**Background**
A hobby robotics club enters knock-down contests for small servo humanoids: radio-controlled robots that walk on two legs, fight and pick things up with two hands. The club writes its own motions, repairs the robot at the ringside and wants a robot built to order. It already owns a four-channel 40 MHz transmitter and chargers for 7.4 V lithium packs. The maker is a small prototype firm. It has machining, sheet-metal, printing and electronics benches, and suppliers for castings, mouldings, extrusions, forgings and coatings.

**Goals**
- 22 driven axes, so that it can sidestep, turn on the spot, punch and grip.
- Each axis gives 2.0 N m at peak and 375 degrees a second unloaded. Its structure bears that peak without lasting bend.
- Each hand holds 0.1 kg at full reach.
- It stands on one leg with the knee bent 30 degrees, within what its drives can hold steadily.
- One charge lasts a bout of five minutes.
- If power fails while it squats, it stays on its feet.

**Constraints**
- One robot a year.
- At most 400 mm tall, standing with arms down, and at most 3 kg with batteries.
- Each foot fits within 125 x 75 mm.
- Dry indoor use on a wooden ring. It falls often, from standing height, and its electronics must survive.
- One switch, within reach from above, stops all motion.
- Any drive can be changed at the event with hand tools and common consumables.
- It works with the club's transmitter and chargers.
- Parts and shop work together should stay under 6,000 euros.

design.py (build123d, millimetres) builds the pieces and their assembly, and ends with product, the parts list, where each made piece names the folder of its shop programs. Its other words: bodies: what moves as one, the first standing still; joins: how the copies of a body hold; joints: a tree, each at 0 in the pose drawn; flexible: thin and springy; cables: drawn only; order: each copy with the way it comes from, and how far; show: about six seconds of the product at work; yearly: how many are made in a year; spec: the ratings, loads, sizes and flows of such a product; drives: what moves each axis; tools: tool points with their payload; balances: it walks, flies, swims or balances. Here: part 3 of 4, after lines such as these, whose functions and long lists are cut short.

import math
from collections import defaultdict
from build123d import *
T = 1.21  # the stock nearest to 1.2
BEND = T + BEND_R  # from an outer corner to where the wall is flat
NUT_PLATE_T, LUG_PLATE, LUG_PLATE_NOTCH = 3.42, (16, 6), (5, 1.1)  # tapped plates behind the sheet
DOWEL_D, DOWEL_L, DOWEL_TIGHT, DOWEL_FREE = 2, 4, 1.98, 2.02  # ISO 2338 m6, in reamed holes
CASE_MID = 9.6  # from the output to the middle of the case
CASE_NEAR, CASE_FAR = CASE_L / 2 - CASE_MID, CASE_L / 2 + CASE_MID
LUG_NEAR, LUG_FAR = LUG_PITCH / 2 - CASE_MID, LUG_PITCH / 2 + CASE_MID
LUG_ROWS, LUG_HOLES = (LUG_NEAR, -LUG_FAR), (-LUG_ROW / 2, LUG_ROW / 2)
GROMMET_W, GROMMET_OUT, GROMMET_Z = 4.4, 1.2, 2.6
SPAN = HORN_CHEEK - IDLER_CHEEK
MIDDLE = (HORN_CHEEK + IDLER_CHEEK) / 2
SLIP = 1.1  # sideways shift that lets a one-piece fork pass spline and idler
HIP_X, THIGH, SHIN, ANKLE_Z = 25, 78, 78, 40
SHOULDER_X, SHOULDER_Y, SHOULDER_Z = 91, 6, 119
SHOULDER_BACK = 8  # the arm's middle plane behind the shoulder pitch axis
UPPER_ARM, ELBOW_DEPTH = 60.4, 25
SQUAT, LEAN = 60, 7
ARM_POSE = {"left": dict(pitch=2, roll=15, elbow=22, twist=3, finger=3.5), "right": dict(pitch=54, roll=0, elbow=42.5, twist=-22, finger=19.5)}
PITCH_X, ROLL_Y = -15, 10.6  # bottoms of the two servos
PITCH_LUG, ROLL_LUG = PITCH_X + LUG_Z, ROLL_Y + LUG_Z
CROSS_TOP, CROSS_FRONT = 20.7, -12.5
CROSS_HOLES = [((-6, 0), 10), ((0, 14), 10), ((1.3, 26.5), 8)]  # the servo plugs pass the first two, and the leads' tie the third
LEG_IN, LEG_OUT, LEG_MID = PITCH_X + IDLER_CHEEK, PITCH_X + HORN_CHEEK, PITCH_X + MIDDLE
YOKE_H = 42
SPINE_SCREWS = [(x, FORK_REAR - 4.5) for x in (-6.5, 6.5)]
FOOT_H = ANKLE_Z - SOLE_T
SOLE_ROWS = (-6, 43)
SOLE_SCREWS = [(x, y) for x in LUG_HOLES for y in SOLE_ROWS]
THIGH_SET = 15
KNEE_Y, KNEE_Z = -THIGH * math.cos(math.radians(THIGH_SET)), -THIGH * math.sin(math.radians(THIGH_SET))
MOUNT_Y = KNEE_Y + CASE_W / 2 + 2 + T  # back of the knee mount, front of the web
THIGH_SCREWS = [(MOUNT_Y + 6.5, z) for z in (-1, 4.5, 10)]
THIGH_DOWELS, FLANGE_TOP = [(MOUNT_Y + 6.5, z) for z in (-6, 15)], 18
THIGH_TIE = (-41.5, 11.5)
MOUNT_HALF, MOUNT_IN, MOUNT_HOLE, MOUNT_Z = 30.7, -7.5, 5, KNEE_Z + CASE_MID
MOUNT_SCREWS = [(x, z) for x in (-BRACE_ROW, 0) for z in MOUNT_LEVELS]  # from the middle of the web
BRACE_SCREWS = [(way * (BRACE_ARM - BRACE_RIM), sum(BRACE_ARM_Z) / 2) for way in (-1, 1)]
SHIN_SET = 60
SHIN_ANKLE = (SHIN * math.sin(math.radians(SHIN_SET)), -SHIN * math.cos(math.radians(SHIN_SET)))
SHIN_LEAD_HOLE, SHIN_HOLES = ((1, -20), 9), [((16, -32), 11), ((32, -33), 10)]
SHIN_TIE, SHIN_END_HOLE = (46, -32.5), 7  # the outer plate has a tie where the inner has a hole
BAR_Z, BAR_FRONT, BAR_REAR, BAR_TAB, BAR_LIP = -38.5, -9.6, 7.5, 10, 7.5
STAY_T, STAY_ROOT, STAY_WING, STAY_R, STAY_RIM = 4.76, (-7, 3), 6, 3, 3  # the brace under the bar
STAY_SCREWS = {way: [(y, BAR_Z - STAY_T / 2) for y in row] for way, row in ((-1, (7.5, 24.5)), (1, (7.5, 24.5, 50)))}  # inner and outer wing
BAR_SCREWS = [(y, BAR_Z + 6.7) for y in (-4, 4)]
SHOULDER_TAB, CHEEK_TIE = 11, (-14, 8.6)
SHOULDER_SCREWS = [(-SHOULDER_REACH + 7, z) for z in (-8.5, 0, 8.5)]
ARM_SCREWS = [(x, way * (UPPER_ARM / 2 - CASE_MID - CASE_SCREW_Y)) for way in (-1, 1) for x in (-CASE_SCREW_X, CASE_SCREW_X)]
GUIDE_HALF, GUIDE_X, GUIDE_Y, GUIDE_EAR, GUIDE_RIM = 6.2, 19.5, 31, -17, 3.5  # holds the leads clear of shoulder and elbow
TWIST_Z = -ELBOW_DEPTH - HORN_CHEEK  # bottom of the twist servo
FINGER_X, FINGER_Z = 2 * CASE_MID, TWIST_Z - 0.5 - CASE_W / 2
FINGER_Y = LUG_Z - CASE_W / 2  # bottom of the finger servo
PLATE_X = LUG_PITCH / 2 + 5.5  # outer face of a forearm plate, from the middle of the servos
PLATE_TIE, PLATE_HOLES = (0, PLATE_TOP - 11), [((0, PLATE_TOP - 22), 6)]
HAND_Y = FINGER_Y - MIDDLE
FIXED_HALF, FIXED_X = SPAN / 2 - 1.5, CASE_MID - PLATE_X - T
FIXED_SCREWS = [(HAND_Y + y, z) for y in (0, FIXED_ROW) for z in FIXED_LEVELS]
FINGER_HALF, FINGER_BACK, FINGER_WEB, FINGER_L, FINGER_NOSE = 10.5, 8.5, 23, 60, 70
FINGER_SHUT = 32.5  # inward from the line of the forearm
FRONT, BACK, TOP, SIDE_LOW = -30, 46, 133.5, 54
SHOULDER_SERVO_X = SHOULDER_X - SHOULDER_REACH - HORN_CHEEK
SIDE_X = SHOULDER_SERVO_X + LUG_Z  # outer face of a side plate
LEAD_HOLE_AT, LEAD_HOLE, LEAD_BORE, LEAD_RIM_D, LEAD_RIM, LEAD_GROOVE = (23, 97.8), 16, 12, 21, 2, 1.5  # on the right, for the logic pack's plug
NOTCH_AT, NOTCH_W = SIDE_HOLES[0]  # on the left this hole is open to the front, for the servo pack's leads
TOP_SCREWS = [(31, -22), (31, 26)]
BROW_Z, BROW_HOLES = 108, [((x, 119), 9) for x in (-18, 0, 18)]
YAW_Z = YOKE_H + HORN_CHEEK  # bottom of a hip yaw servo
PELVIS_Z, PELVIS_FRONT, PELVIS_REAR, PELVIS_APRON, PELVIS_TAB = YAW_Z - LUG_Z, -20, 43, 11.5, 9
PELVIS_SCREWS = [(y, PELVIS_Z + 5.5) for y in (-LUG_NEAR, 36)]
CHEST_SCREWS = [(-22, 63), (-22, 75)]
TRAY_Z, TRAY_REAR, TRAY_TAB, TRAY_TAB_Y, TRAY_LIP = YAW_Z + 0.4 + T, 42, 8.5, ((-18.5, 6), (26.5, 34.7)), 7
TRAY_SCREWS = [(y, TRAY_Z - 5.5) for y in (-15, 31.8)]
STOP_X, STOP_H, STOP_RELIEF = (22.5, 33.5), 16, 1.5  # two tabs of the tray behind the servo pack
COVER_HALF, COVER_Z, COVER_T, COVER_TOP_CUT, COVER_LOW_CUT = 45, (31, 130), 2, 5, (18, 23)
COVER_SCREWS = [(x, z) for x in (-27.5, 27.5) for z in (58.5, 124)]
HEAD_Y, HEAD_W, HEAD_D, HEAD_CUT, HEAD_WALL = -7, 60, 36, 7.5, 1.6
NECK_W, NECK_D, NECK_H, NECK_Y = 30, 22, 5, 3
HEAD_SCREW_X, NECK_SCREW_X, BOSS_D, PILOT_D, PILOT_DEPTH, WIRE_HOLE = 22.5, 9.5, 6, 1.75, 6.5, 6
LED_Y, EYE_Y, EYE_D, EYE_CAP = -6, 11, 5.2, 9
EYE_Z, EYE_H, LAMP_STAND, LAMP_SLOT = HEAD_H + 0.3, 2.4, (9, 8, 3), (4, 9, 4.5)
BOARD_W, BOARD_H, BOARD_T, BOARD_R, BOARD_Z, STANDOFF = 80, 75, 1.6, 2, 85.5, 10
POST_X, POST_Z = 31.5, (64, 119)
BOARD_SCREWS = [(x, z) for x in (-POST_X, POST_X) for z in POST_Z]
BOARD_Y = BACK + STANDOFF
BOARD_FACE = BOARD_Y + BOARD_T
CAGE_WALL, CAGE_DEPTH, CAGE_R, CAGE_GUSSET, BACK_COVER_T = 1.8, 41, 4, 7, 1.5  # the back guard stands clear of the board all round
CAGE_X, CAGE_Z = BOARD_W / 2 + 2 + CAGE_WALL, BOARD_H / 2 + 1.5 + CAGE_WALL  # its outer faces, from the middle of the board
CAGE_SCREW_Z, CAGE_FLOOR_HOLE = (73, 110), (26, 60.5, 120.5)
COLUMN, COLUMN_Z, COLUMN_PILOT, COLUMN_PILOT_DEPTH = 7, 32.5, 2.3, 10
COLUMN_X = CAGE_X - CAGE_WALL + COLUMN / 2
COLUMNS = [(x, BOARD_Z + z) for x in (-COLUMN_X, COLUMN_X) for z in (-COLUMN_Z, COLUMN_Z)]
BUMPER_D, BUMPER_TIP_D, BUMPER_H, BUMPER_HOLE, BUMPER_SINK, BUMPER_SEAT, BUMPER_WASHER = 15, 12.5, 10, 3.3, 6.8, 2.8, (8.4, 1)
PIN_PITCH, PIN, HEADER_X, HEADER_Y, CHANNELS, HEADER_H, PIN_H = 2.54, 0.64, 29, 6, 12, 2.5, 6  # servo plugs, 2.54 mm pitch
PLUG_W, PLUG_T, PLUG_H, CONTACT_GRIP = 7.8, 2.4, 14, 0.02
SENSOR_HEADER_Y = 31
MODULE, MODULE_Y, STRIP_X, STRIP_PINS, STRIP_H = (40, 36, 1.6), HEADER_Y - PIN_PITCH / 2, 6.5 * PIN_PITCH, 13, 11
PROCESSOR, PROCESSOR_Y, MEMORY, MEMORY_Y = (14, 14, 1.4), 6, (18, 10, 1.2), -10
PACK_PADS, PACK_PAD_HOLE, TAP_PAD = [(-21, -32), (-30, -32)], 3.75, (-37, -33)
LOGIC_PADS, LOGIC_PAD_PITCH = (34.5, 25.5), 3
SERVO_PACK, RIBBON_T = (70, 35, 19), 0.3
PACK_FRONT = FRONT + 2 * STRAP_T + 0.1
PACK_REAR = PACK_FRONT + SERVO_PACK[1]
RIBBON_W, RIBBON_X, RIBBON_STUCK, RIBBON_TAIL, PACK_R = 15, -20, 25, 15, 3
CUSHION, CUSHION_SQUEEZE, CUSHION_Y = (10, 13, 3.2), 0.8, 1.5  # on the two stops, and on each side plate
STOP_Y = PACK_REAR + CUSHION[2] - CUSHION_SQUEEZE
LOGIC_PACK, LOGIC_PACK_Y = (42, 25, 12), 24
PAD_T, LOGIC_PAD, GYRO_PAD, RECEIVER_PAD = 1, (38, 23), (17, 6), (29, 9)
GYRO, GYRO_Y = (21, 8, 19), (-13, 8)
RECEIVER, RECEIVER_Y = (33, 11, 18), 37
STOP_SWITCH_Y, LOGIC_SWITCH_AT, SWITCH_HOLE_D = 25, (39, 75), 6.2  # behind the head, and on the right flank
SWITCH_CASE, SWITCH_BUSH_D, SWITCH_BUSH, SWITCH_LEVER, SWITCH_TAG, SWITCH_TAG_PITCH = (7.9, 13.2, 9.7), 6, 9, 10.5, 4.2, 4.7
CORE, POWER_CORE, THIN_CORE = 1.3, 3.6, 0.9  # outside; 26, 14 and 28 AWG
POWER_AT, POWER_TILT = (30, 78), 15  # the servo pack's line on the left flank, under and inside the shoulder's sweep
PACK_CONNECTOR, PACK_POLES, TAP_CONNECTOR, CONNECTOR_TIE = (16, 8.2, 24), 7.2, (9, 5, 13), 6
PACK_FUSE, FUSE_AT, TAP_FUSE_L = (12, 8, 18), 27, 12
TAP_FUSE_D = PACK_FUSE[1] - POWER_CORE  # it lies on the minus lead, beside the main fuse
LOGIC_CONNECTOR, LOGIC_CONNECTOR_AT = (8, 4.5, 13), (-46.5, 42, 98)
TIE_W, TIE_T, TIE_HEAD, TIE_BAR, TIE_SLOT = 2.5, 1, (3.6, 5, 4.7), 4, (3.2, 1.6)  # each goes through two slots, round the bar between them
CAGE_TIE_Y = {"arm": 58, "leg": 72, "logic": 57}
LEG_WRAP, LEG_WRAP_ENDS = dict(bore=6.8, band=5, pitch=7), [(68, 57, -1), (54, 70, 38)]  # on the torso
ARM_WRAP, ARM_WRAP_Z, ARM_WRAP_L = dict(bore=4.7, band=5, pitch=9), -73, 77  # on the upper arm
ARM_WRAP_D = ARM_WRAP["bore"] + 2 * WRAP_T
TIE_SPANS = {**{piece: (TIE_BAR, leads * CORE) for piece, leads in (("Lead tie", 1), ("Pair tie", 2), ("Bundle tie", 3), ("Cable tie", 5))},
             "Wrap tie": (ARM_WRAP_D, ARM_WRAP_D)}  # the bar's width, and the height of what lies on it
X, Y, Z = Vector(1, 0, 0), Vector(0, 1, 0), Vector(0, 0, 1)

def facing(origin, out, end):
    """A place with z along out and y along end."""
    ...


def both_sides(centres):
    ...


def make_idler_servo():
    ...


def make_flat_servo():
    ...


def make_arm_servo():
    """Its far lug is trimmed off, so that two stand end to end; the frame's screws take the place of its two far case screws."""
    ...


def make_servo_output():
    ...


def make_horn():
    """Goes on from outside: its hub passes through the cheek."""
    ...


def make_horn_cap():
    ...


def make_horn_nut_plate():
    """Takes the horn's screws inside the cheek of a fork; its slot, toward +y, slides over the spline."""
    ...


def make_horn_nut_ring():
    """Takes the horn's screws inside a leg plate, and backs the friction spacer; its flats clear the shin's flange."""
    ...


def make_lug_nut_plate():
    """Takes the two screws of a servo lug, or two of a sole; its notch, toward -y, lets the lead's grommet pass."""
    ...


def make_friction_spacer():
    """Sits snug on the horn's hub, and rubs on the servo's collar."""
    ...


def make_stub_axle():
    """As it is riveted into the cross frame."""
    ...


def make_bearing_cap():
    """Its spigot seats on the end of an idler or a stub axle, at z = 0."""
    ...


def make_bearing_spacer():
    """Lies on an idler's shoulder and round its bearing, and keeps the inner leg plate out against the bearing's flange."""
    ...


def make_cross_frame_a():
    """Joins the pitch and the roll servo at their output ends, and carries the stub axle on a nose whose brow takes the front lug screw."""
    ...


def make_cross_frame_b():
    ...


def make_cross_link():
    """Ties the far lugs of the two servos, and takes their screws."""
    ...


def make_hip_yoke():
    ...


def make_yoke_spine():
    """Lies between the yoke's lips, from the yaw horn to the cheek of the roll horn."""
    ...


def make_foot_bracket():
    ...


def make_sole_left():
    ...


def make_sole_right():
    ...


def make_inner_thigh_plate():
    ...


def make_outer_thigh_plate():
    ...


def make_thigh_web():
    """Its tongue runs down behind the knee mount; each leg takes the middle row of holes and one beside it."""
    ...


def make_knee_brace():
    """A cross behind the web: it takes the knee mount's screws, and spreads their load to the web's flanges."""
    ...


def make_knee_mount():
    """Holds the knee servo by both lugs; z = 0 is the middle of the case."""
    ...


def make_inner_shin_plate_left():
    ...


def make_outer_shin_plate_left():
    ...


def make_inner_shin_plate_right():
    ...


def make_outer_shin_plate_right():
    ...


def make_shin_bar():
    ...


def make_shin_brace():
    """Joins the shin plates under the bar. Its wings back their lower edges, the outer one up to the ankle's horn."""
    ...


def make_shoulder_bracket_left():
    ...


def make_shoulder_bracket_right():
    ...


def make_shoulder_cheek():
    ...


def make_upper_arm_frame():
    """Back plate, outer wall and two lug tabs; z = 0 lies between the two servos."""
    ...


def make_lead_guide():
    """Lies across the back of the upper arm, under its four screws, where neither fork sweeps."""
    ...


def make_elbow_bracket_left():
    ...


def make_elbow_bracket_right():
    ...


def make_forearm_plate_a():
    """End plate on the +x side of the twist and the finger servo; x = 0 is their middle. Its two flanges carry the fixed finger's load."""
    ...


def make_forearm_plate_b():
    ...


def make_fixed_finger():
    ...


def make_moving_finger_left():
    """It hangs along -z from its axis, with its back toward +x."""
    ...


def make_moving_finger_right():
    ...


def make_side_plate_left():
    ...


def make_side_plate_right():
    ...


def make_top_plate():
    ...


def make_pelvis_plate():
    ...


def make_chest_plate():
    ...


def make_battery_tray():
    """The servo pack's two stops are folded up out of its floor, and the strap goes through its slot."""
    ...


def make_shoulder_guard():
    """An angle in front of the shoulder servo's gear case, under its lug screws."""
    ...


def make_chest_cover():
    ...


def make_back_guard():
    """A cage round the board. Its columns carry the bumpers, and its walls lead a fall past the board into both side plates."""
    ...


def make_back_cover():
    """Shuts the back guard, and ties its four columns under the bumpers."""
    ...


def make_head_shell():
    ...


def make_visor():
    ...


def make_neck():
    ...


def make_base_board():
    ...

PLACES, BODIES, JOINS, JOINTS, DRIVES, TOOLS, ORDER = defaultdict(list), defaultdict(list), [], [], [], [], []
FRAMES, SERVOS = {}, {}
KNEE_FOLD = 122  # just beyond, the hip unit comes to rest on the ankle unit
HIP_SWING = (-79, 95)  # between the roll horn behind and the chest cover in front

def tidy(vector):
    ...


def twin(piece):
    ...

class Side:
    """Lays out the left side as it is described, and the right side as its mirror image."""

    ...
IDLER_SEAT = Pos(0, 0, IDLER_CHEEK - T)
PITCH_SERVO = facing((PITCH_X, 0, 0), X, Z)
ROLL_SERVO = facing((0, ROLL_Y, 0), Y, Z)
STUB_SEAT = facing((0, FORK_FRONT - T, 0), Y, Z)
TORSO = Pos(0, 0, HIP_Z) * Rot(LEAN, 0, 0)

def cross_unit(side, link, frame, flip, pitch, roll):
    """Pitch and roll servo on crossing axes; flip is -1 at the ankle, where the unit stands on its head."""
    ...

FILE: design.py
def leg(side):
    """Builds a leg aside, and returns the steps that hang it under the torso."""
    hip = TORSO * Pos(HIP_X, 0, 0)
    thigh = hip * Rot(90 - THIGH_SET - SQUAT - LEAN, 0, 0)
    shin = thigh * Pos(0, KNEE_Y, KNEE_Z) * Rot(2 * SQUAT - SHIN_SET - 90 + THIGH_SET, 0, 0)
    shin_end = shin * Pos(0, *SHIN_ANKLE)
    ankle = shin_end * Rot(SHIN_SET - SQUAT, 0, 0)
    knee_servo = thigh * Pos(0, KNEE_Y, KNEE_Z) * facing((PITCH_X, 0, 0), X, -Z)
    hip_horn, knee_horn, ankle_horn = thigh * PITCH_SERVO, shin * PITCH_SERVO, shin_end * PITCH_SERVO
    FRAMES.update({side.body(link): frame for link, frame in (("yoke", hip), ("hip", hip), ("thigh", thigh), ("shin", shin), ("ankle", ankle), ("foot", ankle))})

    hip_unit = cross_unit(side, "hip", hip, 1, ("thigh", hip_horn, [angle - SQUAT - LEAN for angle in HIP_SWING], -1), ("yoke", hip * ROLL_SERVO, (-15, 80), -1))
    ankle_unit = cross_unit(side, "ankle", ankle, -1, ("shin", ankle_horn, (-75 - SQUAT, 75 - SQUAT), -1), ("foot", ankle * ROLL_SERVO, (-30, 30), -1))

    def on_plate(out, points):
        """On the outside of the leg plate that faces out."""
        return [(LEG_MID + out.X * (SPAN / 2 + T), y, z) for y, z in points]

    def side_screws(link, frame, out, points):
        return side.screws("Screw M2x5", link, frame, out, on_plate(out, points))

    mount, web, bar = (side.copy("Knee mount", "thigh", thigh * Pos(0, 0, MOUNT_Z)), side.copy("Thigh web", "thigh", thigh * Pos(LEG_MID, 0, 0)),
                       side.copy("Shin bar", "shin", shin * Pos(LEG_MID, 0, 0)))
    dowels = [side.fixed(side.screws("Thigh dowel", "thigh", thigh * Pos(-out * DOWEL_L), out, on_plate(out, THIGH_DOWELS)), web, "press") for out in (-X, X)]
    web_ready = side.fitted("thigh web", web, *[side.nuts(web, "thigh", thigh, out, on_plate(out, THIGH_SCREWS)) for out in (-X, X)], *dowels)
    outer_thigh = side.fitted("outer thigh", side.copy("Outer thigh plate", "thigh", thigh * Pos(LEG_OUT + T / 2, 0, 0)), *side.leg_horn("thigh", hip_horn))
    grip = [side.put([side.copy("Lead grip", "shin", shin * LEAD_GRIP)], shin, X, 10)] if side is LEFT else []
    outer_shin = side.fitted("outer shin", side.copy("Outer shin plate left", "shin", shin), *side.leg_horn("shin", knee_horn), *side.leg_horn("shin", ankle_horn), *grip)
    shin_frame = side.fitted("shin frame", bar, *[side.nuts(bar, "shin", shin, out, on_plate(out, BAR_SCREWS)) for out in (-X, X)],
                             side.put([side.copy("Inner shin plate left", "shin", shin)], shin, -X, 10), side_screws("shin", shin, -X, BAR_SCREWS))
    bracket = side.copy("Foot bracket", "foot", ankle * Rot(0, 180, 0))
    foot = side.fitted(
        "foot", bracket,
        side.horn_plate(bracket, "foot", ankle * ROLL_SERVO),
        side.fixed(side.put([side.copy("Lug nut plate", "foot", ankle * Pos(0, y, T - FOOT_H)) for y in SOLE_ROWS], ankle, Z, 5), bracket, "glue"),
        side.put([side.copy("Sole left", "foot", ankle * Pos(0, 0, -ANKLE_Z))], ankle, -Z, 10),
        side.screws("Sole screw", "foot", ankle, -Z, [(x, y, 0.04 - ANKLE_Z) for x, y in SOLE_SCREWS]))
    whole = side.fitted(
        "leg", mount,
        side.nut_plates(mount, "thigh", knee_servo, LUG_ROWS),
        side.put(web_ready, thigh, Y, 15),
        side.put([side.copy("Knee brace", "thigh", thigh * Pos(LEG_MID, MOUNT_Y + T + NUT_PLATE_T / 2, 0))], thigh, Y, 15),
        side.screws("Screw M2x4", "thigh", thigh, -Y, [(LEG_MID + x, MOUNT_Y, z) for x, z in BRACE_SCREWS]),
        side.screws("Screw M2x6", "thigh", thigh, -Y, [(LEG_MID + x, MOUNT_Y - T, z) for x, z in MOUNT_SCREWS]),
        side.put(side.servo("knee", "Idler servo", "thigh", knee_servo, "shin", knee_horn, (-2 * SQUAT, KNEE_FOLD - 2 * SQUAT)), thigh, -Y, 30),
        side.lug_screws("thigh", knee_servo),
        side.bearing_spacer("thigh", knee_servo),
        side.put([side.copy("Inner thigh plate", "thigh", thigh * Pos(LEG_IN - T / 2, 0, 0))], thigh, -X, 10),
        side_screws("thigh", thigh, -X, THIGH_SCREWS),
        side.put(hip_unit, thigh, X, 60),
        *side.bearing("thigh", "hip", hip_horn * IDLER_SEAT),
        side.put(outer_thigh, thigh, X, 15),
        side_screws("thigh", thigh, X, THIGH_SCREWS),
        side.centre_screw("thigh", hip_horn),
        side.put(shin_frame, shin, -X, 60),
        *side.bearing("shin", "thigh", knee_horn * IDLER_SEAT),
        side.put(ankle_unit, shin, X, 60),
        *side.bearing("shin", "ankle", ankle_horn * IDLER_SEAT),
        side.put([side.copy("Shin brace", "shin", shin * Pos(LEG_MID, 0, BAR_Z - STAY_T / 2))], shin, -Z, 15),
        side_screws("shin", shin, -X, STAY_SCREWS[-1]),
        side.put(outer_shin, shin, X, 15),
        side_screws("shin", shin, X, BAR_SCREWS + STAY_SCREWS[1]),
        side.centre_screw("shin", knee_horn),
        side.centre_screw("shin", ankle_horn),
        side.slide(foot, ankle, -SLIP * Y, -60 * Z),
        *side.bearing("foot", "ankle", ankle * STUB_SEAT),
        *side.outer_horn("foot", ankle * ROLL_SERVO),
        side.centre_screw("foot", ankle * ROLL_SERVO))

    yaw, yoke = hip * facing((0, 0, YAW_Z), -Z, -Y), side.copy("Hip yoke", "yoke", hip)
    yoke_ready = side.fitted("hip yoke", yoke, side.put([side.copy("Yoke spine", "yoke", hip * Pos(0, 0, YOKE_H - T - NUT_PLATE_T))], hip, -Z, 55),
                             side.screws("Screw M2x4", "yoke", hip, Z, [(x, y, YOKE_H) for x, y in SPINE_SCREWS]), side.horn_plate(yoke, "yoke", hip * ROLL_SERVO, 180))
    yoke_on = [*side.inner_horn("yoke", yaw), side.put(yoke_ready, hip, -Z, 15), side.inner_horn_screws("yoke", yaw, 8, NUT_PLATE_T)]
    leg_on = [side.slide(whole, hip, SLIP * Y, -70 * Z), *side.bearing("yoke", "hip", hip * STUB_SEAT, 24 * Y, -22 * Z, -side.sign * 140 * X),
              *side.outer_horn("yoke", hip * ROLL_SERVO), side.centre_screw("yoke", hip * ROLL_SERVO)]
    return yoke_on, leg_on


def shoulder_frame(side):
    return TORSO * Pos(SHOULDER_X, SHOULDER_Y, SHOULDER_Z) * Rot(-ARM_POSE[side.name]["pitch"], 0, 0) * Pos(0, SHOULDER_BACK, 0)


def shoulder_horn(side):
    return shoulder_frame(side) * facing((SHOULDER_SERVO_X - SHOULDER_X, -SHOULDER_BACK, 0), X, -Y)

def arm(side):
    """Builds an arm aside, and returns the steps that hang it on the shoulder."""
    pose, shoulder = ARM_POSE[side.name], shoulder_frame(side)
    upper = shoulder * Rot(0, -pose["roll"], 0)
    elbow = upper * Pos(0, 0, -UPPER_ARM) * Rot(0, pose["elbow"], 0)
    forearm = elbow * Rot(0, 0, pose["twist"])
    finger = forearm * Pos(FINGER_X, HAND_Y, FINGER_Z) * Rot(0, FINGER_SHUT - pose["finger"], 0)
    FRAMES.update({side.body(link): frame for link, frame in (("shoulder", shoulder), ("upper arm", upper), ("elbow bracket", elbow), ("forearm", forearm), ("moving finger", finger))})
    horn_front, twist = facing((0, MIDDLE, 0), -Y, Z), facing((0, 0, TWIST_Z), Z, -X)
    roll_servo, elbow_servo = upper * horn_front, upper * facing((0, MIDDLE, -UPPER_ARM), -Y, -Z)
    finger_servo, middle = forearm * facing((FINGER_X, FINGER_Y, FINGER_Z), -Y, X), forearm * Pos(CASE_MID, 0, 0)

    def span(joint, low, high):
        return low - pose[joint], high - pose[joint]

    moving, bracket = side.copy("Moving finger left", "moving finger", finger), side.copy("Elbow bracket left", "elbow bracket", elbow)
    outer, inner = side.copy("Forearm plate A", "forearm", middle), side.copy("Forearm plate B", "forearm", middle)
    root = [(FIXED_X, y, z) for y, z in FIXED_SCREWS]
    lower = side.group("lower arm", [
        {"put": side.servo("forearm twist", "Flat servo", "forearm", forearm * twist, "elbow bracket", elbow * twist, span("twist", -90, 90))},
        side.put(side.fitted("outer forearm plate", outer, side.nut_plates(outer, "forearm", forearm * twist, [-LUG_FAR]),
                             side.nut_plates(outer, "forearm", finger_servo, [LUG_NEAR], -Y)), forearm, X, 15),
        side.lug_screws("forearm", forearm * twist, [-LUG_FAR]),
        side.put(side.fitted("inner forearm plate", inner, side.nut_plates(inner, "forearm", forearm * twist, [LUG_NEAR]),
                             side.nut_plates(inner, "forearm", finger_servo, [-LUG_FAR], Y), side.nuts(inner, "forearm", forearm, -X, root)), forearm, -X, 15),
        side.lug_screws("forearm", forearm * twist, [LUG_NEAR]),
        side.put(side.servo("finger", "Idler servo", "forearm", finger_servo, "moving finger", finger * horn_front, span("finger", 0, 90)), forearm, -Z, 30),
        side.lug_screws("forearm", finger_servo),
        side.put([side.copy("Fixed finger", "forearm", forearm * Pos(0, HAND_Y, 0))], forearm, -X, 30),
        side.screws("Screw M2x5", "forearm", forearm, -X, root),
        side.slide(side.fitted("finger fork", moving, side.horn_plate(moving, "moving finger", finger * horn_front, 90)), finger, SLIP * Y, 40 * X),
        *side.bearing("moving finger", "forearm", finger * horn_front * IDLER_SEAT),
        *side.outer_horn("moving finger", finger * horn_front),
        side.centre_screw("moving finger", finger * horn_front),
        *side.inner_horn("elbow bracket", elbow * twist),
        side.put(side.fitted("elbow fork", bracket, side.horn_plate(bracket, "elbow bracket", elbow * horn_front)), elbow, Z, 10),
        side.inner_horn_screws("elbow bracket", elbow * twist)])
    frame = side.copy("Upper arm frame", "upper arm", upper * Pos(0, 0, -UPPER_ARM / 2))
    case_screws = [(x, MIDDLE + 2 * T, z - UPPER_ARM / 2) for x, z in ARM_SCREWS]
    whole = side.fitted(
        "arm", frame,
        side.nut_plates(frame, "upper arm", roll_servo, [LUG_NEAR]),
        side.nut_plates(frame, "upper arm", elbow_servo, [LUG_NEAR]),
        side.put(side.servo("shoulder roll", "Arm servo", "upper arm", roll_servo, "shoulder", shoulder * horn_front, span("roll", 0, 170)), upper, -Y, 40),
        side.lug_screws("upper arm", roll_servo, [LUG_NEAR]),
        side.put(side.servo("elbow", "Arm servo", "upper arm", elbow_servo, "elbow bracket", elbow * horn_front, span("elbow", -90, 90), -1), upper, -Y, 40),
        side.lug_screws("upper arm", elbow_servo, [LUG_NEAR]),
        side.put([side.copy("Lead guide", "upper arm", upper * Pos(0, 0, -UPPER_ARM / 2))], upper, Y, 10),
        {**side.screws("Screw M2x30", "upper arm", upper, Y, case_screws), "travel": 35},
        side.slide(lower, elbow, SLIP * Y, -50 * Z),
        *side.bearing("elbow bracket", "upper arm", elbow * horn_front * IDLER_SEAT),
        *side.outer_horn("elbow bracket", elbow * horn_front),
        side.centre_screw("elbow bracket", elbow * horn_front),
        *side.inner_horn("shoulder", shoulder * horn_front))
    TOOLS.append({"on": moving, "at": tidy(side.point(finger, (0, 0, -FINGER_NOSE))), "payload_kg": 0.1})
    angle, cheek_screws = side.copy("Shoulder bracket left", "shoulder", shoulder), [(x, SPAN / 2 + T, z) for x, z in SHOULDER_SCREWS]
    return [
        *side.inner_horn("shoulder", shoulder_horn(side)),
        side.put(side.fitted("shoulder bracket", angle, side.nuts(angle, "shoulder", shoulder, Y, cheek_screws)), shoulder, X, 15),
        side.inner_horn_screws("shoulder", shoulder_horn(side)),
        side.slide(whole, shoulder, 4 * Y, 60 * X),
        side.inner_horn_screws("shoulder", shoulder * horn_front),
        side.slide([side.copy("Shoulder cheek", "shoulder", shoulder * Pos(0, SPAN / 2 + T / 2, 0))], shoulder, 2 * Y, 60 * X),
        side.screws("Screw M2x5", "shoulder", shoulder, Y, cheek_screws),
        *side.bearing("shoulder", "upper arm", shoulder * horn_front * IDLER_SEAT)]


LEFT, RIGHT = Side("left"), Side("right")
SIDES = (LEFT, RIGHT)
HEAD = TORSO * Pos(0, HEAD_Y, TOP)
BOARD = TORSO * facing((0, BOARD_Y, BOARD_Z), Y, Z)
FRAMES["torso"] = TORSO


def on_torso(piece, place=Location()):
    return LEFT.copy(piece, "torso", TORSO * place)


def stuck(piece, pad, carrier, place, way, travel):
    tape, unit = on_torso(pad, place), on_torso(piece, place * Pos(0, 0, PAD_T))
    JOINS.extend([[tape, carrier, "glue"], [unit, tape, "glue"]])
    return [LEFT.put([tape], TORSO, way, travel), LEFT.put([unit], TORSO, way, travel)]


def switch(place):
    """The place lies on the inside of the sheet, and looks out."""
    return [LEFT.put([on_torso("Toggle switch", place)], TORSO * place, -Z, 25), LEFT.put([on_torso("Switch nut", place * Pos(0, 0, T))], TORSO * place, Z, 25)]


def on_flank(points, lift=0):
    return [(SIDE_X + lift, y, z) for y, z in points]


def cover_nuts(plate, upper):
    return LEFT.clinch("Clinch nut M2.5", plate, "torso", TORSO, Y, [(x, FRONT + T, z) for x, z in COVER_SCREWS if (z > BROW_Z) == upper])


def head():
    shell, neck, visor = (LEFT.copy(piece, "torso", HEAD) for piece in ("Head shell", "Neck", "Visor"))
    lamp = LEFT.copy("Head lamp", "torso", HEAD * Pos(0, LED_Y, NECK_H + HEAD_WALL + LAMP_STAND[2]))
    cell = LEFT.copy("Photoresistor", "torso", HEAD * Pos(0, EYE_Y, EYE_Z))
    JOINS.extend([[visor, shell, "glue"], [lamp, neck, "glue"], [cell, shell, "glue"]])
    crown = LEFT.group("head crown", [{"put": [shell]}, LEFT.put([visor], HEAD, Z, 15), LEFT.put([cell], HEAD, Z, 12)])
    plate = on_torso("Top plate")
    top = LEFT.fitted("top plate", plate, cover_nuts(plate, upper=True), *switch(Pos(0, STOP_SWITCH_Y, TOP - T)))
    return LEFT.group("head", [
        {"put": [neck]}, LEFT.put([lamp], HEAD, Z, 10), LEFT.put(crown, HEAD, Z, 25),
        LEFT.screws("Tapping screw", "torso", HEAD, -Z, [(x, 0, NECK_H) for x in (-HEAD_SCREW_X, HEAD_SCREW_X)]),
        LEFT.put(top, HEAD, -Z, 10),
        LEFT.screws("Tapping screw", "torso", HEAD, -Z, [(x, NECK_Y, -T) for x in (-NECK_SCREW_X, NECK_SCREW_X)])])


def flank(side):
    """A side plate with its shoulder servo."""
    servo = TORSO * facing((SHOULDER_SERVO_X, SHOULDER_Y, SHOULDER_Z), X, -Y)
    pitch = ARM_POSE[side.name]["pitch"]
    plate = side.copy("Side plate left", "torso", TORSO)
    steps = [side.clinch("Clinch nut M2.5", plate, "torso", TORSO, -Z, [(x, y, TOP - 2 * T) for x, y in TOP_SCREWS]),
             side.clinch("Clinch nut M3", plate, "torso", TORSO, -Y, [(POST_X, BACK - T, z) for z in POST_Z + CAGE_SCREW_Z]),
             side.nuts(plate, "torso", TORSO, X, on_flank(CHEST_SCREWS, T)),
             side.nut_plates(plate, "torso", servo, LUG_ROWS),
             side.put(side.servo("shoulder pitch", "Flat servo", "torso", servo, "shoulder", shoulder_horn(side), (-90 - pitch, 90 - pitch), -1), TORSO, X, 40),
             side.lug_screws("torso", servo, [-LUG_FAR]),
             side.put([side.copy("Shoulder guard", "torso", TORSO * Pos(0, 0, SHOULDER_Z))], TORSO, X, 12),
             side.lug_screws("torso", servo, [LUG_NEAR], T),
             side.fixed(side.put([side.copy("Pack cushion", "torso", TORSO * facing((SIDE_X - T, CUSHION_Y, TRAY_Z + SERVO_PACK[2] / 2), -X, Z))], TORSO, -X, 8), plate, "glue")]
    if side is RIGHT:
        steps += [*switch(facing((T - SIDE_X, *LOGIC_SWITCH_AT), -X, Z)), side.put([on_torso("Lead grommet", facing((T / 2 - SIDE_X, *LEAD_HOLE_AT), X, Z))], TORSO, X, 10)]
    else:
        steps.append(side.fixed(side.put([on_torso("Notch edging", Pos(SIDE_X - T / 2, *NOTCH_AT))], TORSO, -Y, 25), plate, "glue"))
    return side.fitted("flank", plate, *steps)


CHANNEL_ORDER = ["finger", "forearm twist", "elbow", "shoulder pitch", "shoulder roll", "hip yaw", "hip roll", "hip pitch", "knee", "ankle pitch", "ankle roll"]
SENSOR_ORDER = ["logic switch", "receiver supply", "receiver channels", "head lamp", "stop switch", "photoresistor", "pitch gyro", "roll gyro"]

# On the torso: the servo pack's connectors and fuses lie in one line on the guard's left wall, with z along the leads and y out of the wall
POWER_LINE = Pos(CAGE_X, *POWER_AT) * Rot(-POWER_TILT, 0, 0) * facing((0, 0, 0), Y, X)
PACK_PLACE = POWER_LINE * Pos(0, PACK_CONNECTOR[1] / 2, 0)
TAP_PLACE = POWER_LINE * Pos(0, PACK_CONNECTOR[1] + TAP_CONNECTOR[1] / 2, CONNECTOR_TIE - TAP_CONNECTOR[2] / 4)
FUSE_PLACE = POWER_LINE * Pos(-PACK_POLES / 2, PACK_FUSE[1] / 2, FUSE_AT)
MINUS_PLACE = FUSE_PLACE * Pos((PACK_FUSE[0] + POWER_CORE) / 2, (POWER_CORE - PACK_FUSE[1]) / 2, 0)
TAP_FUSE_PLACE = FUSE_PLACE * Pos((PACK_FUSE[0] + TAP_FUSE_D) / 2, POWER_CORE / 2, 0)
CONNECTOR_TIE_PLACE, FUSE_TIE_PLACE = POWER_LINE * Pos(0, 0, CONNECTOR_TIE), POWER_LINE * Pos((TAP_FUSE_D - PACK_POLES) / 2, 0, FUSE_AT)
LOGIC_PLACE, LOGIC_TIE = facing(LOGIC_CONNECTOR_AT, Y, -X), facing((-CAGE_X, CAGE_TIE_Y["logic"], LOGIC_CONNECTOR_AT[2]), Y, -X)

CROSS_TIE = (PITCH_LUG - BEND - TIE_BAR / 2, CROSS_HOLES[2][0][1])
TIES = {"forearm": ("Pair tie", "forearm", facing((CASE_MID + PLATE_X, *PLATE_TIE), Z, X)),
        "guide": ("Wrap tie", "upper arm", facing((GUIDE_X, GUIDE_Y, -UPPER_ARM / 2), Z, X)),
        "ear": ("Lead tie", "upper arm", facing((GUIDE_EAR, MIDDLE + T, -UPPER_ARM / 2), -Z, -Y)),
        "cheek": ("Bundle tie", "shoulder", facing((CHEEK_TIE[0], SPAN / 2 + T, CHEEK_TIE[1]), -X, Y)),
        "arm": ("Bundle tie", "torso", facing((COLUMN_X + COLUMN / 2, CAGE_TIE_Y["arm"], BOARD_Z + COLUMN_Z), Y, X)),
        "ankle": ("Pair tie", "ankle", facing((*CROSS_TIE, -CROSS_TOP), Y, -Z)),
        "shin": ("Pair tie", "shin", facing((LEG_OUT + T, *SHIN_TIE), -Y, X)),
        "thigh": ("Bundle tie", "thigh", facing((LEG_OUT + T, *THIGH_TIE), Y, X)),
        "hip": ("Pair tie", "hip", facing((*CROSS_TIE, CROSS_TOP), Y, Z)),
        "leg": ("Cable tie", "torso", facing((COLUMN_X + COLUMN / 2, CAGE_TIE_Y["leg"], BOARD_Z - COLUMN_Z), Z, X))}
TIED_TO = {"forearm": "Forearm plate A", "upper arm": "Lead guide", "shoulder": "Shoulder cheek", "torso": "Back guard",
           "ankle": "Cross frame B", "shin": "Outer shin plate left", "thigh": "Outer thigh plate", "hip": "Cross frame A"}
LEAD_GRIP = facing((LEG_OUT + T / 2, *SHIN_LEAD_HOLE[0]), X, Z)
LEG_WRAP_L = math.dist(*LEG_WRAP_ENDS)
LEG_WRAP_PLACE = Plane(origin=LEG_WRAP_ENDS[0], x_dir=(run := Vector(LEG_WRAP_ENDS[1]) - Vector(LEG_WRAP_ENDS[0])).cross(-X), z_dir=run).location
ARM_WRAP_PLACE = facing((GUIDE_X + ARM_WRAP_D / 2, GUIDE_Y, ARM_WRAP_Z), Z, X)


def channel_y(channel):
    """On the board, counted from the top."""
    return HEADER_Y + ((CHANNELS - 1) / 2 - channel) * PIN_PITCH


def sensor_x(slot):
    """On the torso, counted from its right."""
    return (slot + 1 - (CHANNELS - 1) / 2) * PIN_PITCH


def plug_place(channel):
    return BOARD * Pos(-HEADER_X, channel_y(channel), BOARD_T + HEADER_H)


def sensor_plug_place(slot):
    return BOARD * Pos(-sensor_x(slot), SENSOR_HEADER_Y, BOARD_T + HEADER_H) * Rot(0, 0, 90)


def controller():
    """The base board with its headers and the processor board, on four posts inside the back guard; then the plugs."""
    def on_board(piece, x, y, z=0, turn=0):
        return LEFT.copy(piece, "torso", BOARD * Pos(x, y, BOARD_T + z) * Rot(0, 0, turn))

    board = LEFT.copy("Base board", "torso", BOARD)
    headers = [on_board("Servo header", x, HEADER_Y) for x in (-HEADER_X, HEADER_X)] + [on_board("Servo header", 0, SENSOR_HEADER_Y, turn=90)]
    strips = [on_board("Processor socket", x, MODULE_Y) for x in (-STRIP_X, STRIP_X)]
    module = [on_board("Processor board", 0, MODULE_Y, STRIP_H)] + [on_board(chip, 0, MODULE_Y + y, STRIP_H + MODULE[2]) for chip, y in (("Processor", PROCESSOR_Y), ("Processor memory", MEMORY_Y))]
    boots = [on_board("Terminal boot", *pad) for pad in PACK_PADS]
    JOINS.extend([part, board, "solder"] for part in headers + strips)
    JOINS.extend([boot, board, "glue"] for boot in boots)
    JOINS.extend([part, module[0], "solder"] for part in strips + module[1:])  # each strip is a pin header in its socket, and the module pulls off
    stack = LEFT.group("board", [{"put": [board]}, LEFT.put(headers, BOARD, Z, 10), LEFT.put(strips + module, BOARD, Z, 10), LEFT.put(boots, BOARD, Z, 10)])
    steps = [LEFT.screws("Board post", "torso", TORSO, Y, [(x, BACK, z) for x, z in BOARD_SCREWS]), LEFT.put([on_torso("Back guard")], TORSO, Y, 40),
             LEFT.screws("Screw M3x5", "torso", TORSO, Y, [(x, BACK + CAGE_WALL, z) for x in (-POST_X, POST_X) for z in CAGE_SCREW_Z]),
             LEFT.put(stack, BOARD, Z, 40), LEFT.screws("Screw M3x5", "torso", TORSO, Y, [(x, BOARD_FACE, z) for x, z in BOARD_SCREWS])]
    rows = [[side.copy("Servo plug", "torso", plug_place(k)) for k in range(len(CHANNEL_ORDER))] for side in SIDES]
    rows.append([LEFT.copy("Servo plug", "torso", sensor_plug_place(k)) for k in range(len(SENSOR_ORDER))])
    for plugs, header in zip(rows, headers):
        JOINS.extend([plug, header, "press"] for plug in plugs)  # held by their contacts' grip, and pulled off by hand
        steps += [LEFT.put(plugs[k::2], BOARD, Z, 15) for k in (0, 1)]
    return steps


def harness():
    """The connectors and fuses, then the wraps and the ties."""
    lying = [on_torso(piece, place) for piece, place in (("Pack connector", PACK_PLACE), ("Tap connector", TAP_PLACE), ("Pack fuse", FUSE_PLACE), ("Tap fuse", TAP_FUSE_PLACE))]
    ties = [on_torso(piece, place) for piece, place in (("Connector tie", CONNECTOR_TIE_PLACE), ("Fuse tie", FUSE_TIE_PLACE), ("Lead tie", LOGIC_TIE))]
    JOINS.extend([tie, "Back guard-1", "tie"] for tie in ties)
    JOINS.extend([ties[k // 2], unit, "tie"] for k, unit in enumerate(lying))
    wraps = []
    for side in SIDES:
        wraps += [side.copy("Leg wrap", "torso", TORSO * LEG_WRAP_PLACE), side.copy("Arm wrap", "upper arm", FRAMES[side.body("upper arm")] * ARM_WRAP_PLACE)]
        for piece, link, place in TIES.values():
            ties.append(side.copy(piece, link, FRAMES[side.body(link)] * place))
            holder = TIED_TO[link] if side is LEFT else twin(TIED_TO[link])
            JOINS.append([ties[-1], next(copy for copy in BODIES[side.body(link)] if copy.startswith(holder)), "tie"])
            if piece == "Wrap tie":
                JOINS.append([ties[-1], wraps[-1], "tie"])
    return [*[LEFT.put([unit], TORSO, X, 8) for unit in lying], LEFT.put([on_torso("Logic connector", LOGIC_PLACE)], TORSO, -Z, 8),
            {"put": wraps, "in_place": "wound"}, {"put": ties, "in_place": "tied"}]


def back_cover():
    rear = BACK + CAGE_DEPTH + BACK_COVER_T
    return [LEFT.put([on_torso("Back cover", facing((0, rear - BACK_COVER_T, BOARD_Z), Y, Z))], TORSO, Y, 10),
            *[LEFT.put([on_torso(piece, facing((x, rear, z), -Y, Z)) for piece in ("Back bumper", "Back bumper washer")], TORSO, Y, 10) for x, z in COLUMNS],
            LEFT.screws("Bumper screw", "torso", TORSO, Y, [(x, rear + BUMPER_SEAT, z) for x, z in COLUMNS])]


def servo_pack(tray):
    """It slides in from the front, between foam at its ends and against foam on the stops, and is strapped to the tray; it comes out by its ribbon."""
    cushions = [on_torso("Pack cushion", facing((way * sum(STOP_X) / 2, STOP_Y, TRAY_Z - T + STOP_H - CUSHION[1] / 2), -Y, Z)) for way in (-1, 1)]
    pack, strap = on_torso("Servo pack", Pos(0, (PACK_FRONT + PACK_REAR) / 2, TRAY_Z)), on_torso("Pack strap", Pos(0, PACK_FRONT, TRAY_Z))
    ribbon = on_torso("Pull ribbon", Pos(RIBBON_X, PACK_FRONT, TRAY_Z + SERVO_PACK[2]))
    JOINS.extend([*[[cushion, tray, "glue"] for cushion in cushions], [ribbon, pack, "glue"], [strap, pack, "tie"], [strap, tray, "tie"]])
    return [LEFT.put(cushions, TORSO, -Y, 50), LEFT.put(LEFT.group("servo pack", [{"put": [pack]}, LEFT.put([ribbon], TORSO, Z, 20)]), TORSO, -Y, 50),
            {"put": [strap], "in_place": "tied"}]


def robot():
    BODIES["torso"] = []
    legs, hung_arms, flanks, top = [leg(side) for side in SIDES], [arm(side) for side in SIDES], [flank(side) for side in SIDES], head()
    pelvis, tray, chest = on_torso("Pelvis plate"), on_torso("Battery tray"), on_torso("Chest plate")
    yaw = TORSO * facing((HIP_X, 0, YAW_Z), -Z, -Y)
    steps = [{"put": [pelvis]}]
    steps += [step for side in SIDES for step in (side.nuts(pelvis, "torso", TORSO, X, on_flank(PELVIS_SCREWS)), side.nut_plates(pelvis, "torso", yaw, LUG_ROWS))]
    for y, turn in zip(GYRO_Y, (0, 90)):
        steps += stuck("Gyro", "Gyro pad", pelvis, Pos(0, y, PELVIS_Z + T) * Rot(0, 0, turn), Z, 40)
    steps += stuck("Receiver", "Receiver pad", pelvis, Pos(0, RECEIVER_Y, PELVIS_Z + T), Z, 30)
    for side, group in zip(SIDES, flanks):
        steps += [side.put(group, TORSO, X, 45), side.screws("Screw M2x5", "torso", TORSO, X, on_flank(PELVIS_SCREWS))]
    steps.append(LEFT.put(LEFT.fitted("tray", tray, *[side.nuts(tray, "torso", TORSO, X, on_flank(TRAY_SCREWS)) for side in SIDES]), TORSO, -Y, 80))
    for side in SIDES:
        steps += [side.screws("Screw M2x5", "torso", TORSO, X, on_flank(TRAY_SCREWS)),
                  side.put(side.servo("hip yaw", "Flat servo", "torso", yaw, "yoke", yaw, (-45, 45), -1), TORSO, -Z, 35), side.lug_screws("torso", yaw)]
    steps.append(LEFT.put(LEFT.fitted("chest plate", chest, cover_nuts(chest, upper=False)), TORSO, -Y, 20))
    steps += [side.screws("Screw M2x5", "torso", TORSO, X, on_flank(CHEST_SCREWS, T)) for side in SIDES]
    steps += [LEFT.put(top, TORSO, Z, 30), LEFT.screws("Screw M2.5x4", "torso", TORSO, Z, [(x, y, TOP) for x, y in both_sides(TOP_SCREWS)])]
    steps += [step for steps_on in hung_arms for step in steps_on] + [step for yoke_on, _ in legs for step in yoke_on] + [step for _, leg_on in legs for step in leg_on]

    steps += controller() + harness() + back_cover() + stuck("Logic pack", "Logic pack pad", tray, Pos(0, LOGIC_PACK_Y, TRAY_Z), -Y, 80) + servo_pack(tray)
    steps += [LEFT.put([on_torso("Chest cover")], TORSO, -Y, 6), LEFT.screws("Screw M2.5x5", "torso", TORSO, -Y, [(x, FRONT - COVER_T, z) for x, z in COVER_SCREWS])]
    ORDER.extend(steps)


# ---------------------------------------------------------------- leads: each way is a list of (link, point or place, lift)

CABLES = []
SERVO_CORES, PAIR = ("white", "red", "black"), ("red", "black")
PLUG_Y = BOARD_FACE + HEADER_H + PLUG_H


def along(link, *points):
    """A place among the points sets the lead's direction (z) and the row of its cores (x)."""
    return [(link, point, 0) for point in points]


def layer(way, k, count):
    """For the k-th of count flat leads that lie on each other."""
    return [(link, at, lift + (k - (count - 1) / 2) * CORE) for link, at, lift in way]


def tied(name):
    piece, link, place = TIES[name]
    return along(link, place * Pos(0, TIE_SPANS[piece][1] / 2, 0))


def wrapped(link, place, length):
    return along(link, place, place * Pos(0, 0, length))


def lay(side, start, way, end, colours, d=CORE, pitches=(0, 0)):
    """Cores side by side. start and end are (link, place): the lead leaves along the place's z, with its cores in a row along x."""
    stops = [(*start, 0), *[(link, FRAMES[side.body(link)] * (at if isinstance(at, Location) else Pos(at)), lift) for link, at, lift in way], (end[0], end[1] * Rot(180, 0, 0), 0)]
    held = [0, *[k for k, (_, at, _) in enumerate(way, 1) if isinstance(at, Location)], len(stops) - 1]
    points = [side.point(place) for _, place, _ in stops]
    chords = [b - a for a, b in zip(points, points[1:])]
    ahead = [side.way(place, Z) if k in held else sum((chord / chord.length ** 1.5 for chord in chords[k - 1:k + 1]), Vector()).normalized() for k, (_, place, _) in enumerate(stops)]
    rows = [side.way(start[1], X)]
    for first, last in zip(held, held[1:]):  # from one place to the next the row twists evenly
        for a, b in zip(ahead[first:last], ahead[first + 1:]):
            rows.append(rows[-1] - (a + b) * (rows[-1].dot(b) / (1 + a.dot(b))))
        twist = rows[-1].get_signed_angle(side.way(stops[last][1], X), ahead[last])
        if first == 0 and last < held[-1] and abs(twist) > 90:  # a servo's lead may leave it either way round
            rows, twist = [-row for row in rows], twist - math.copysign(180, twist)
        lengths = [chord.length for chord in chords[first:last]]
        for k in range(first + 1, last + 1):
            rows[k] = rows[k].rotate(Axis((0, 0, 0), ahead[k]), twist * sum(lengths[:k - first]) / sum(lengths))
    spread = [pitches[0] or d, *[d] * len(way), pitches[1] or d]
    for k, colour in enumerate(colours):
        aside = k - (len(colours) - 1) / 2
        CABLES.append({"d": d, "finish": f"{colour} plastic", "through": [
            [side.body(link), tidy(point + row * aside * gap + axis.cross(row) * lift * side.sign), tidy(axis)]
            for (link, _, lift), point, row, gap, axis in zip(stops, points, rows, spread, ahead)]})


def loops(side):
    """The leads' ways from one tie to the next: each loop lies outside the sweep of the joint that it passes, with slack for its range."""
    both = {
        "finger": along("forearm", (38, 12, -76.5), (41, 9, -73)),
        "forearm twist": along("forearm", (-16, -2, -65), (-16, -12, -62), (-5, -20, -58), (24, -21, -59), (38, -13, -64), (41, -6, -62)),
        "elbow": along("upper arm", (4, 15, -79), (14, 10, -75), (20, 15, -49), (22, 21.5, -41.5)),
        "round shoulder": along("upper arm", (15, 44, 13), (6, 46, 10.5)) + along("shoulder", (-6, 30, 8)),
        "arm entry": along("torso", (51, 70, 114), (46, 80, 104)),
        "shoulder roll": along("upper arm", (-5, 17, 22), (-16.5, 17, 21), (-17, 19.5, -23)),
        "shoulder pitch": along("torso", (9, -14, 119), (-1, -10, 117), (10.5, 36, 112), (14, 48.5, 118), (16, 56.5, 126.5), (19, 79, 119), (25, 84, 104)),
        "hip yaw": along("torso", (19, -20, 82), (6, -10.5, 82), (15, 39, 82.5), (16, 50, 89.5), (12.5, 51.5, 122), (14, 58, 127), (19, 83, 108), (25, 83, 97)),
        "hip roll": along("hip", (1, 14.5, 19.5), (2.5, 17, 22)),
        "hip pitch": along("hip", (-6.5, 2.5, 21.5), (-1, 7, 24), (5, 16, 24)),
        "off hip": along("hip", (14, 37, 24.5), (27, 39, 14), (36, 30, -9)) + along("torso", (73, 48, -9)),
        "round hip": along("thigh", (33.5, -32, 4)) + along("hip", (46, -6, -23), (34, 36, -35)) + along("torso", (69.5, 53.5, -7)),
        "leg entry": along("torso", (54, 76, 68), (48, 79, 81)),
        "ankle roll": along("ankle", (1.5, 14.5, -20), (3, 16.5, -22)),
        "ankle pitch": along("ankle", (-7, 2, -21.5), (-2, 6, -24), (6, 18, -23)),
        "round ankle": along("ankle", (12, 37, -22.5), (26, 40, -16), (40, 22, -3)) + along("shin", (39, 68, -35)),
        "round knee": along("shin", (36, 25, -31), (47, 7, -20), (49, 1, -10)) + along("thigh", (39, -73, -4), (34, -60, 7))}
    if side is LEFT:
        return both | {
            "knee": along("thigh", (-13, -81, -39), (-9, -93.5, -31), (3, -95, -25)) + along("shin", (19, -2.5, -22.5)),
            "knee outside": along("shin", (38, 0, -16)) + along("thigh", (40, -76, -7), (35, -62, 7)),
            "round elbow": along("forearm", (44, 6, -38)) + along("elbow bracket", (50, 51, -48), (40, 61, -41)),
            "over shoulder": along("shoulder", (-29, 42, 5), (-25, 62, 9)) + along("torso", (76, 71, 133), (55.5, 45, 130)),
            "off ear": along("upper arm", (-19, 20, -40.5), (-29.5, 41, -50)) + along("torso", (73, 89, 61), (48, 90, 12), (46, 76, 20), (47, 73, 33))}
    return both | {
        "knee": along("thigh", (-9.5, -73.5, -43), (3, -67, -48), (18, -62, -40), (31, -60, -16), (32.5, -58, -8)),
        "round elbow": along("forearm", (48, 5, -30)) + along("elbow bracket", (32, 24, -33), (34, 43, -30)),
        "over shoulder": along("shoulder", (-29, 44, 15), (-33.5, 53.5, 25)) + along("torso", (66, 57, 130.5), (60, 46, 125)),
        "off ear": along("upper arm", (-16.5, 20, -38.5), (-9, 25, -46), (6, 31, -50), (21, 32, -41.5))}


def servo_ways(side):
    """From each servo's grommet to the side of the board."""
    way, wrap = loops(side), wrapped("upper arm", ARM_WRAP_PLACE, ARM_WRAP_L)
    hand = tied("forearm") + way["round elbow"] + wrap[:1]
    arm = tied("guide") + wrap[1:] + way["round shoulder"] + tied("cheek") + way["over shoulder"] + tied("arm") + way["arm entry"]
    ankle = tied("ankle") + way["round ankle"] + tied("shin") + way["round knee"]
    thigh, hip = tied("thigh") + way["round hip"], tied("hip") + way["off hip"]
    back, entry = wrapped("torso", LEG_WRAP_PLACE, LEG_WRAP_L), tied("leg") + way["leg entry"]
    knee = way["knee"] + (along("shin", LEAD_GRIP) + way["knee outside"] if side is LEFT else [])
    below = {"hip roll": layer(hip, 0, 2), "hip pitch": layer(hip, 1, 2), "knee": layer(thigh, 0, 3),
             "ankle roll": layer(ankle, 0, 2) + layer(thigh, 1, 3), "ankle pitch": layer(ankle, 1, 2) + layer(thigh, 2, 3)}
    return {
        "finger": way["finger"] + layer(hand, 0, 2) + layer(arm, 1, 3),
        "forearm twist": way["forearm twist"] + layer(hand, 1, 2) + layer(arm, 2, 3),
        "elbow": way["elbow"] + layer(arm, 0, 3),
        "shoulder pitch": way["shoulder pitch"],
        "shoulder roll": way["shoulder roll"] + tied("ear") + way["off ear"] + (layer(entry, 3.5, 5) if side is LEFT else layer(arm, 0.5, 3)),
        "hip yaw": way["hip yaw"],
        **{joint: (knee if joint == "knee" else way[joint]) + below[joint] + layer(back + entry, k, 5) for k, joint in enumerate(below)}}


def servo_leads(side):
    ways = servo_ways(side)
    for channel, joint in enumerate(CHANNEL_ORDER):
        link, servo = SERVOS[side.body(joint)]
        z, (_, (x, _, last), _) = BOARD_Z + channel_y(channel), ways[joint][-1]
        loop = along("torso", (HEADER_X + 6.5, PLUG_Y + 9, (2 * z + last) / 3)) if x > HEADER_X else []  # from outside the guard
        grommet = servo * facing((0, CASE_NEAR + GROMMET_OUT, GROMMET_Z), Y, X if joint in ("forearm twist", "knee") else Z)
        lay(side, (link, grommet), ways[joint] + loop, ("torso", plug_place(channel) * Pos(0, 0, PLUG_H)), SERVO_CORES[::-1], pitches=(0, PIN_PITCH))


def leaving(at, out, row):
    return "torso", TORSO * Plane(origin=at, x_dir=row, z_dir=out).location


def sensor_leads():
    """They climb behind the board, and loop over its upper edge through the guard's window."""
    deck, z, gap = PELVIS_Z + T + PAD_T, BOARD_Z + SENSOR_HEADER_Y, BOARD_Y - 4
    lamp, cell, neck = (0, HEAD_Y + LED_Y, TOP + NECK_H + HEAD_WALL + 0.5), (0, HEAD_Y + EYE_Y, TOP + EYE_Z - EYE_H - 4), HEAD_Y + NECK_Y
    tags, receiver = T + SWITCH_CASE[2] + SWITCH_TAG, RECEIVER_Y + RECEIVER[1] / 2
    leads = {
        "stop switch": (leaving((0, STOP_SWITCH_Y, TOP - tags), -Z, Y), [(0, STOP_SWITCH_Y + 5, 110), (0, 46, 108)], PAIR, THIN_CORE, SWITCH_TAG_PITCH),
        "logic switch": (leaving((tags - SIDE_X, *LOGIC_SWITCH_AT), X, Z), [(-16.5, 43.5, 77), (-14, gap - 1, 88)], PAIR, THIN_CORE, SWITCH_TAG_PITCH),
        "receiver supply": (leaving((-7, receiver, deck + 8), Y, X), [(-8, gap - 1, 77)], SERVO_CORES, THIN_CORE, 0),
        "receiver channels": (leaving((-3, receiver, deck + 8), Y, X), [(-5, gap - 1, 77)], ("yellow", "orange", "blue"), THIN_CORE, 0),
        "head lamp": (leaving(lamp, Y, X), [(0, neck - 4.5, lamp[2]), (0, neck - 0.8, TOP + 3.5), (0, neck - 0.5, TOP - 2), (-2, 6, 124), (-7.5, 22, 126), (-7.5, 39, 127)], PAIR, THIN_CORE, 2),
        "photoresistor": (leaving(cell, -Z, X), [(0, neck + 4, TOP + 11), (0, neck + 1.2, TOP + 4), (0, neck + 1.5, TOP - 2), (1, 8, 125.5), (7, 22, 126), (7, 39, 127)], ("white", "black"), THIN_CORE, 2),
        "pitch gyro": (leaving((7, GYRO_Y[0] + GYRO[1] / 2, deck + 12), Y, X), [(7, 18, 76), (6, 30, 82.5), (5, 43, 83), (4, gap - 1, 91)], SERVO_CORES, THIN_CORE, 0),
        "roll gyro": (leaving((0, GYRO_Y[1] + GYRO[0] / 2, deck + 15), Y, X), [(0, 25, 78.5), (0, 32, 82.7), (1, 43, 83), (7, gap - 1, 91)], SERVO_CORES, THIN_CORE, 0)}
    for slot, name in enumerate(SENSOR_ORDER):
        start, way, colours, d, pitch = leads[name]
        x = sensor_x(slot)
        climb = [(x, BACK + 2, 129)] if way[-1][2] > z else [(x, gap, 114), (x, gap + 2, 122)]
        loop = [(x, BOARD_FACE + 1.5, 129), (x, PLUG_Y + 3, 130), (x, PLUG_Y + 6, 123)]
        lay(LEFT, start, along("torso", *way, *climb, *loop), ("torso", sensor_plug_place(slot) * Pos(0, 0, PLUG_H)), colours, d, (pitch, 2 * PIN_PITCH / (len(colours) - 1)))


def aerial():
    """It climbs with the sensor leads, and ends in the head, outside the metal frame."""
    deck, neck = PELVIS_Z + T + PAD_T, HEAD_Y + NECK_Y
    way = along("torso", (13, 50, 82), (13, 50, 100), (9.5, 40, 118), (9.5, 24, 127), (3, 6, 127.5), (1.8, neck + 0.5, TOP - 2), (1.8, neck, TOP + 6), (6, neck - 2, TOP + 11))
    lay(LEFT, leaving((12, RECEIVER_Y + RECEIVER[1] / 2, deck + 13), Y, X), way, leaving((14, HEAD_Y + HEAD_D / 2 - HEAD_WALL, TOP + 11), -Y, X), ("black",), THIN_CORE)

def pack_leads():
    """Each pack's leads part at keyed connectors beside a flank, where a charger takes them. The tails are tied to the guard, and soldered to the board inside it."""
    end, (notch_y, z), (hole_y, hole_z), (plus, minus) = SERVO_PACK[0] / 2, NOTCH_AT, LEAD_HOLE_AT, PACK_PADS
    balance, out = ("red", "white", "black"), Vector(3, 1, 0).normalized()

    def on_board(x, y):
        return leaving((-x, BOARD_FACE, BOARD_Z + y), Y, -X)

    def front(place, length):
        return "torso", TORSO * place * Rot(180, 0, 0) * Pos(0, 0, length / 2)

    def rear(place, length, aside=0):
        return "torso", TORSO * place * Pos(aside, 0, length / 2)

    for start, way, to, colours, d, pitches in (
            (leaving((end, notch_y - 5, z), out, Z), [(42.5, -13.5, 95), (46, -8.5, 93)], front(PACK_PLACE, PACK_CONNECTOR[2]), PAIR, POWER_CORE, (0, PACK_POLES)),
            (rear(PACK_PLACE, PACK_CONNECTOR[2], -PACK_POLES / 2), [], front(FUSE_PLACE, PACK_FUSE[2]), ("red",), POWER_CORE, (0, 0)),
            (rear(FUSE_PLACE, PACK_FUSE[2]), [(41.5, 77.5, 63), (32.5, 80, 60), (25.5, 76.5, 57)], on_board(*plus), ("red",), POWER_CORE, (0, 0)),
            (rear(PACK_PLACE, PACK_CONNECTOR[2], PACK_POLES / 2), [MINUS_PLACE, MINUS_PLACE * Pos(0, 0, TAP_FUSE_L / 2), (43, 71.5, 68), (38, 73.5, 62), (33, 70, 56.5)], on_board(*minus), ("black",), POWER_CORE, (0, 0)),
            (leaving((end, notch_y + 2, z), out, Z), [(40, -9, 94.5), (46.5, -1.5, 83), (51, 6.5, 79.5)], front(TAP_PLACE, TAP_CONNECTOR[2]), balance, CORE, (0, PIN_PITCH)),
            (rear(TAP_PLACE, TAP_CONNECTOR[2]), [], front(TAP_FUSE_PLACE, TAP_FUSE_L), ("white",), CORE, (0, 0)),
            (rear(TAP_FUSE_PLACE, TAP_FUSE_L), [(48, 68.5, 70.5), (41, 70, 61.5)], on_board(*TAP_PAD), ("white",), CORE, (0, 0)),
            (leaving((-LOGIC_PACK[0] / 2, LOGIC_PACK_Y, TRAY_Z + 8), -X, Z), [(-SIDE_X, hole_y, hole_z), (-45, 27, hole_z)], front(LOGIC_PLACE, LOGIC_CONNECTOR[2]), balance, CORE, (0, 2)),
            (rear(LOGIC_PLACE, LOGIC_CONNECTOR[2]), [LOGIC_TIE * Pos(0, CORE / 2, 0), (-46, 70.5, 102), (-41, 72, 107.5)], on_board(*LOGIC_PADS), balance, CORE, (2, LOGIC_PAD_PITCH))):
        lay(LEFT, start, along("torso", *way), to, colours, d, pitches)


robot()
for each in SIDES:
    servo_leads(each)
sensor_leads()
aerial()
pack_leads()


def copies(piece, shape):
    return [place * shape for place in PLACES[piece]]


if __name__ == "__main__":
    assembly = Compound(children=[
        *copies("Top plate", make_top_plate()),  # Top plate
        *copies("Side plate left", make_side_plate_left()),  # Side plate left
        *copies("Side plate right", make_side_plate_right()),  # Side plate right
        *copies("Pelvis plate", make_pelvis_plate()),  # Pelvis plate
        *copies("Chest plate", make_chest_plate()),  # Chest plate
        *copies("Battery tray", make_battery_tray()),  # Battery tray
        *copies("Shoulder guard", make_shoulder_guard()),  # Shoulder guard
        *copies("Hip yoke", make_hip_yoke()),  # Hip yoke
        *copies("Yoke spine", make_yoke_spine()),  # Yoke spine
        *copies("Cross frame A", make_cross_frame_a()),  # Cross frame A
        *copies("Cross frame B", make_cross_frame_b()),  # Cross frame B
        *copies("Cross link", make_cross_link()),  # Cross link
        *copies("Inner thigh plate", make_inner_thigh_plate()),  # Inner thigh plate
        *copies("Outer thigh plate", make_outer_thigh_plate()),  # Outer thigh plate
        *copies("Thigh web", make_thigh_web()),  # Thigh web
        *copies("Knee mount", make_knee_mount()),  # Knee mount
        *copies("Knee brace", make_knee_brace()),  # Knee brace
        *copies("Inner shin plate left", make_inner_shin_plate_left()),  # Inner shin plate left
        *copies("Inner shin plate right", make_inner_shin_plate_right()),  # Inner shin plate right
        *copies("Outer shin plate left", make_outer_shin_plate_left()),  # Outer shin plate left
        *copies("Outer shin plate right", make_outer_shin_plate_right()),  # Outer shin plate right
        *copies("Shin bar", make_shin_bar()),  # Shin bar
        *copies("Shin brace", make_shin_brace()),  # Shin brace
        *copies("Foot bracket", make_foot_bracket()),  # Foot bracket
        *copies("Shoulder bracket left", make_shoulder_bracket_left()),  # Shoulder bracket left
        *copies("Shoulder bracket right", make_shoulder_bracket_right()),  # Shoulder bracket right
        *copies("Shoulder cheek", make_shoulder_cheek()),  # Shoulder cheek
        *copies("Upper arm frame", make_upper_arm_frame()),  # Upper arm frame
        *copies("Lead guide", make_lead_guide()),  # Lead guide
        *copies("Elbow bracket left", make_elbow_bracket_left()),  # Elbow bracket left
        *copies("Elbow bracket right", make_elbow_bracket_right()),  # Elbow bracket right
        *copies("Forearm plate A", make_forearm_plate_a()),  # Forearm plate A
        *copies("Forearm plate B", make_forearm_plate_b()),  # Forearm plate B
        *copies("Fixed finger", make_fixed_finger()),  # Fixed finger
        *copies("Moving finger left", make_moving_finger_left()),  # Moving finger left
        *copies("Moving finger right", make_moving_finger_right()),  # Moving finger right
        *copies("Horn cap", make_horn_cap()),  # Horn cap
        *copies("Horn nut plate", make_horn_nut_plate()),  # Horn nut plate
        *copies("Horn nut ring", make_horn_nut_ring()),  # Horn nut ring
        *copies("Lug nut plate", make_lug_nut_plate()),  # Lug nut plate
        *copies("Stub axle", make_stub_axle()),  # Stub axle
        *copies("Bearing cap", make_bearing_cap()),  # Bearing cap
        *copies("Bearing spacer", make_bearing_spacer()),  # Bearing spacer
        *copies("Friction spacer", make_friction_spacer()),  # Friction spacer
        *copies("Sole left", make_sole_left()),  # Sole left
        *copies("Sole right", make_sole_right()),  # Sole right
        *copies("Chest cover", make_chest_cover()),  # Chest cover
        *copies("Back guard", make_back_guard()),  # Back guard
        *copies("Back cover", make_back_cover()),  # Back cover
        *copies("Head shell", make_head_shell()),  # Head shell
        *copies("Neck", make_neck()),  # Neck
        *copies("Visor", make_visor()),  # Visor
        *copies("Base board", make_base_board()),  # Base board
        *copies("Idler servo", make_idler_servo()),  # Idler servo
        *copies("Flat servo", make_flat_servo()),  # Flat servo
        *copies("Arm servo", make_arm_servo()),  # Arm servo
        *copies("Servo output", make_servo_output()),  # Servo output
        *copies("Idler servo output", make_servo_output()),  # Idler servo output
        *copies("Arm servo output", make_servo_output()),  # Arm servo output
        *copies("Horn", make_horn()),  # Horn
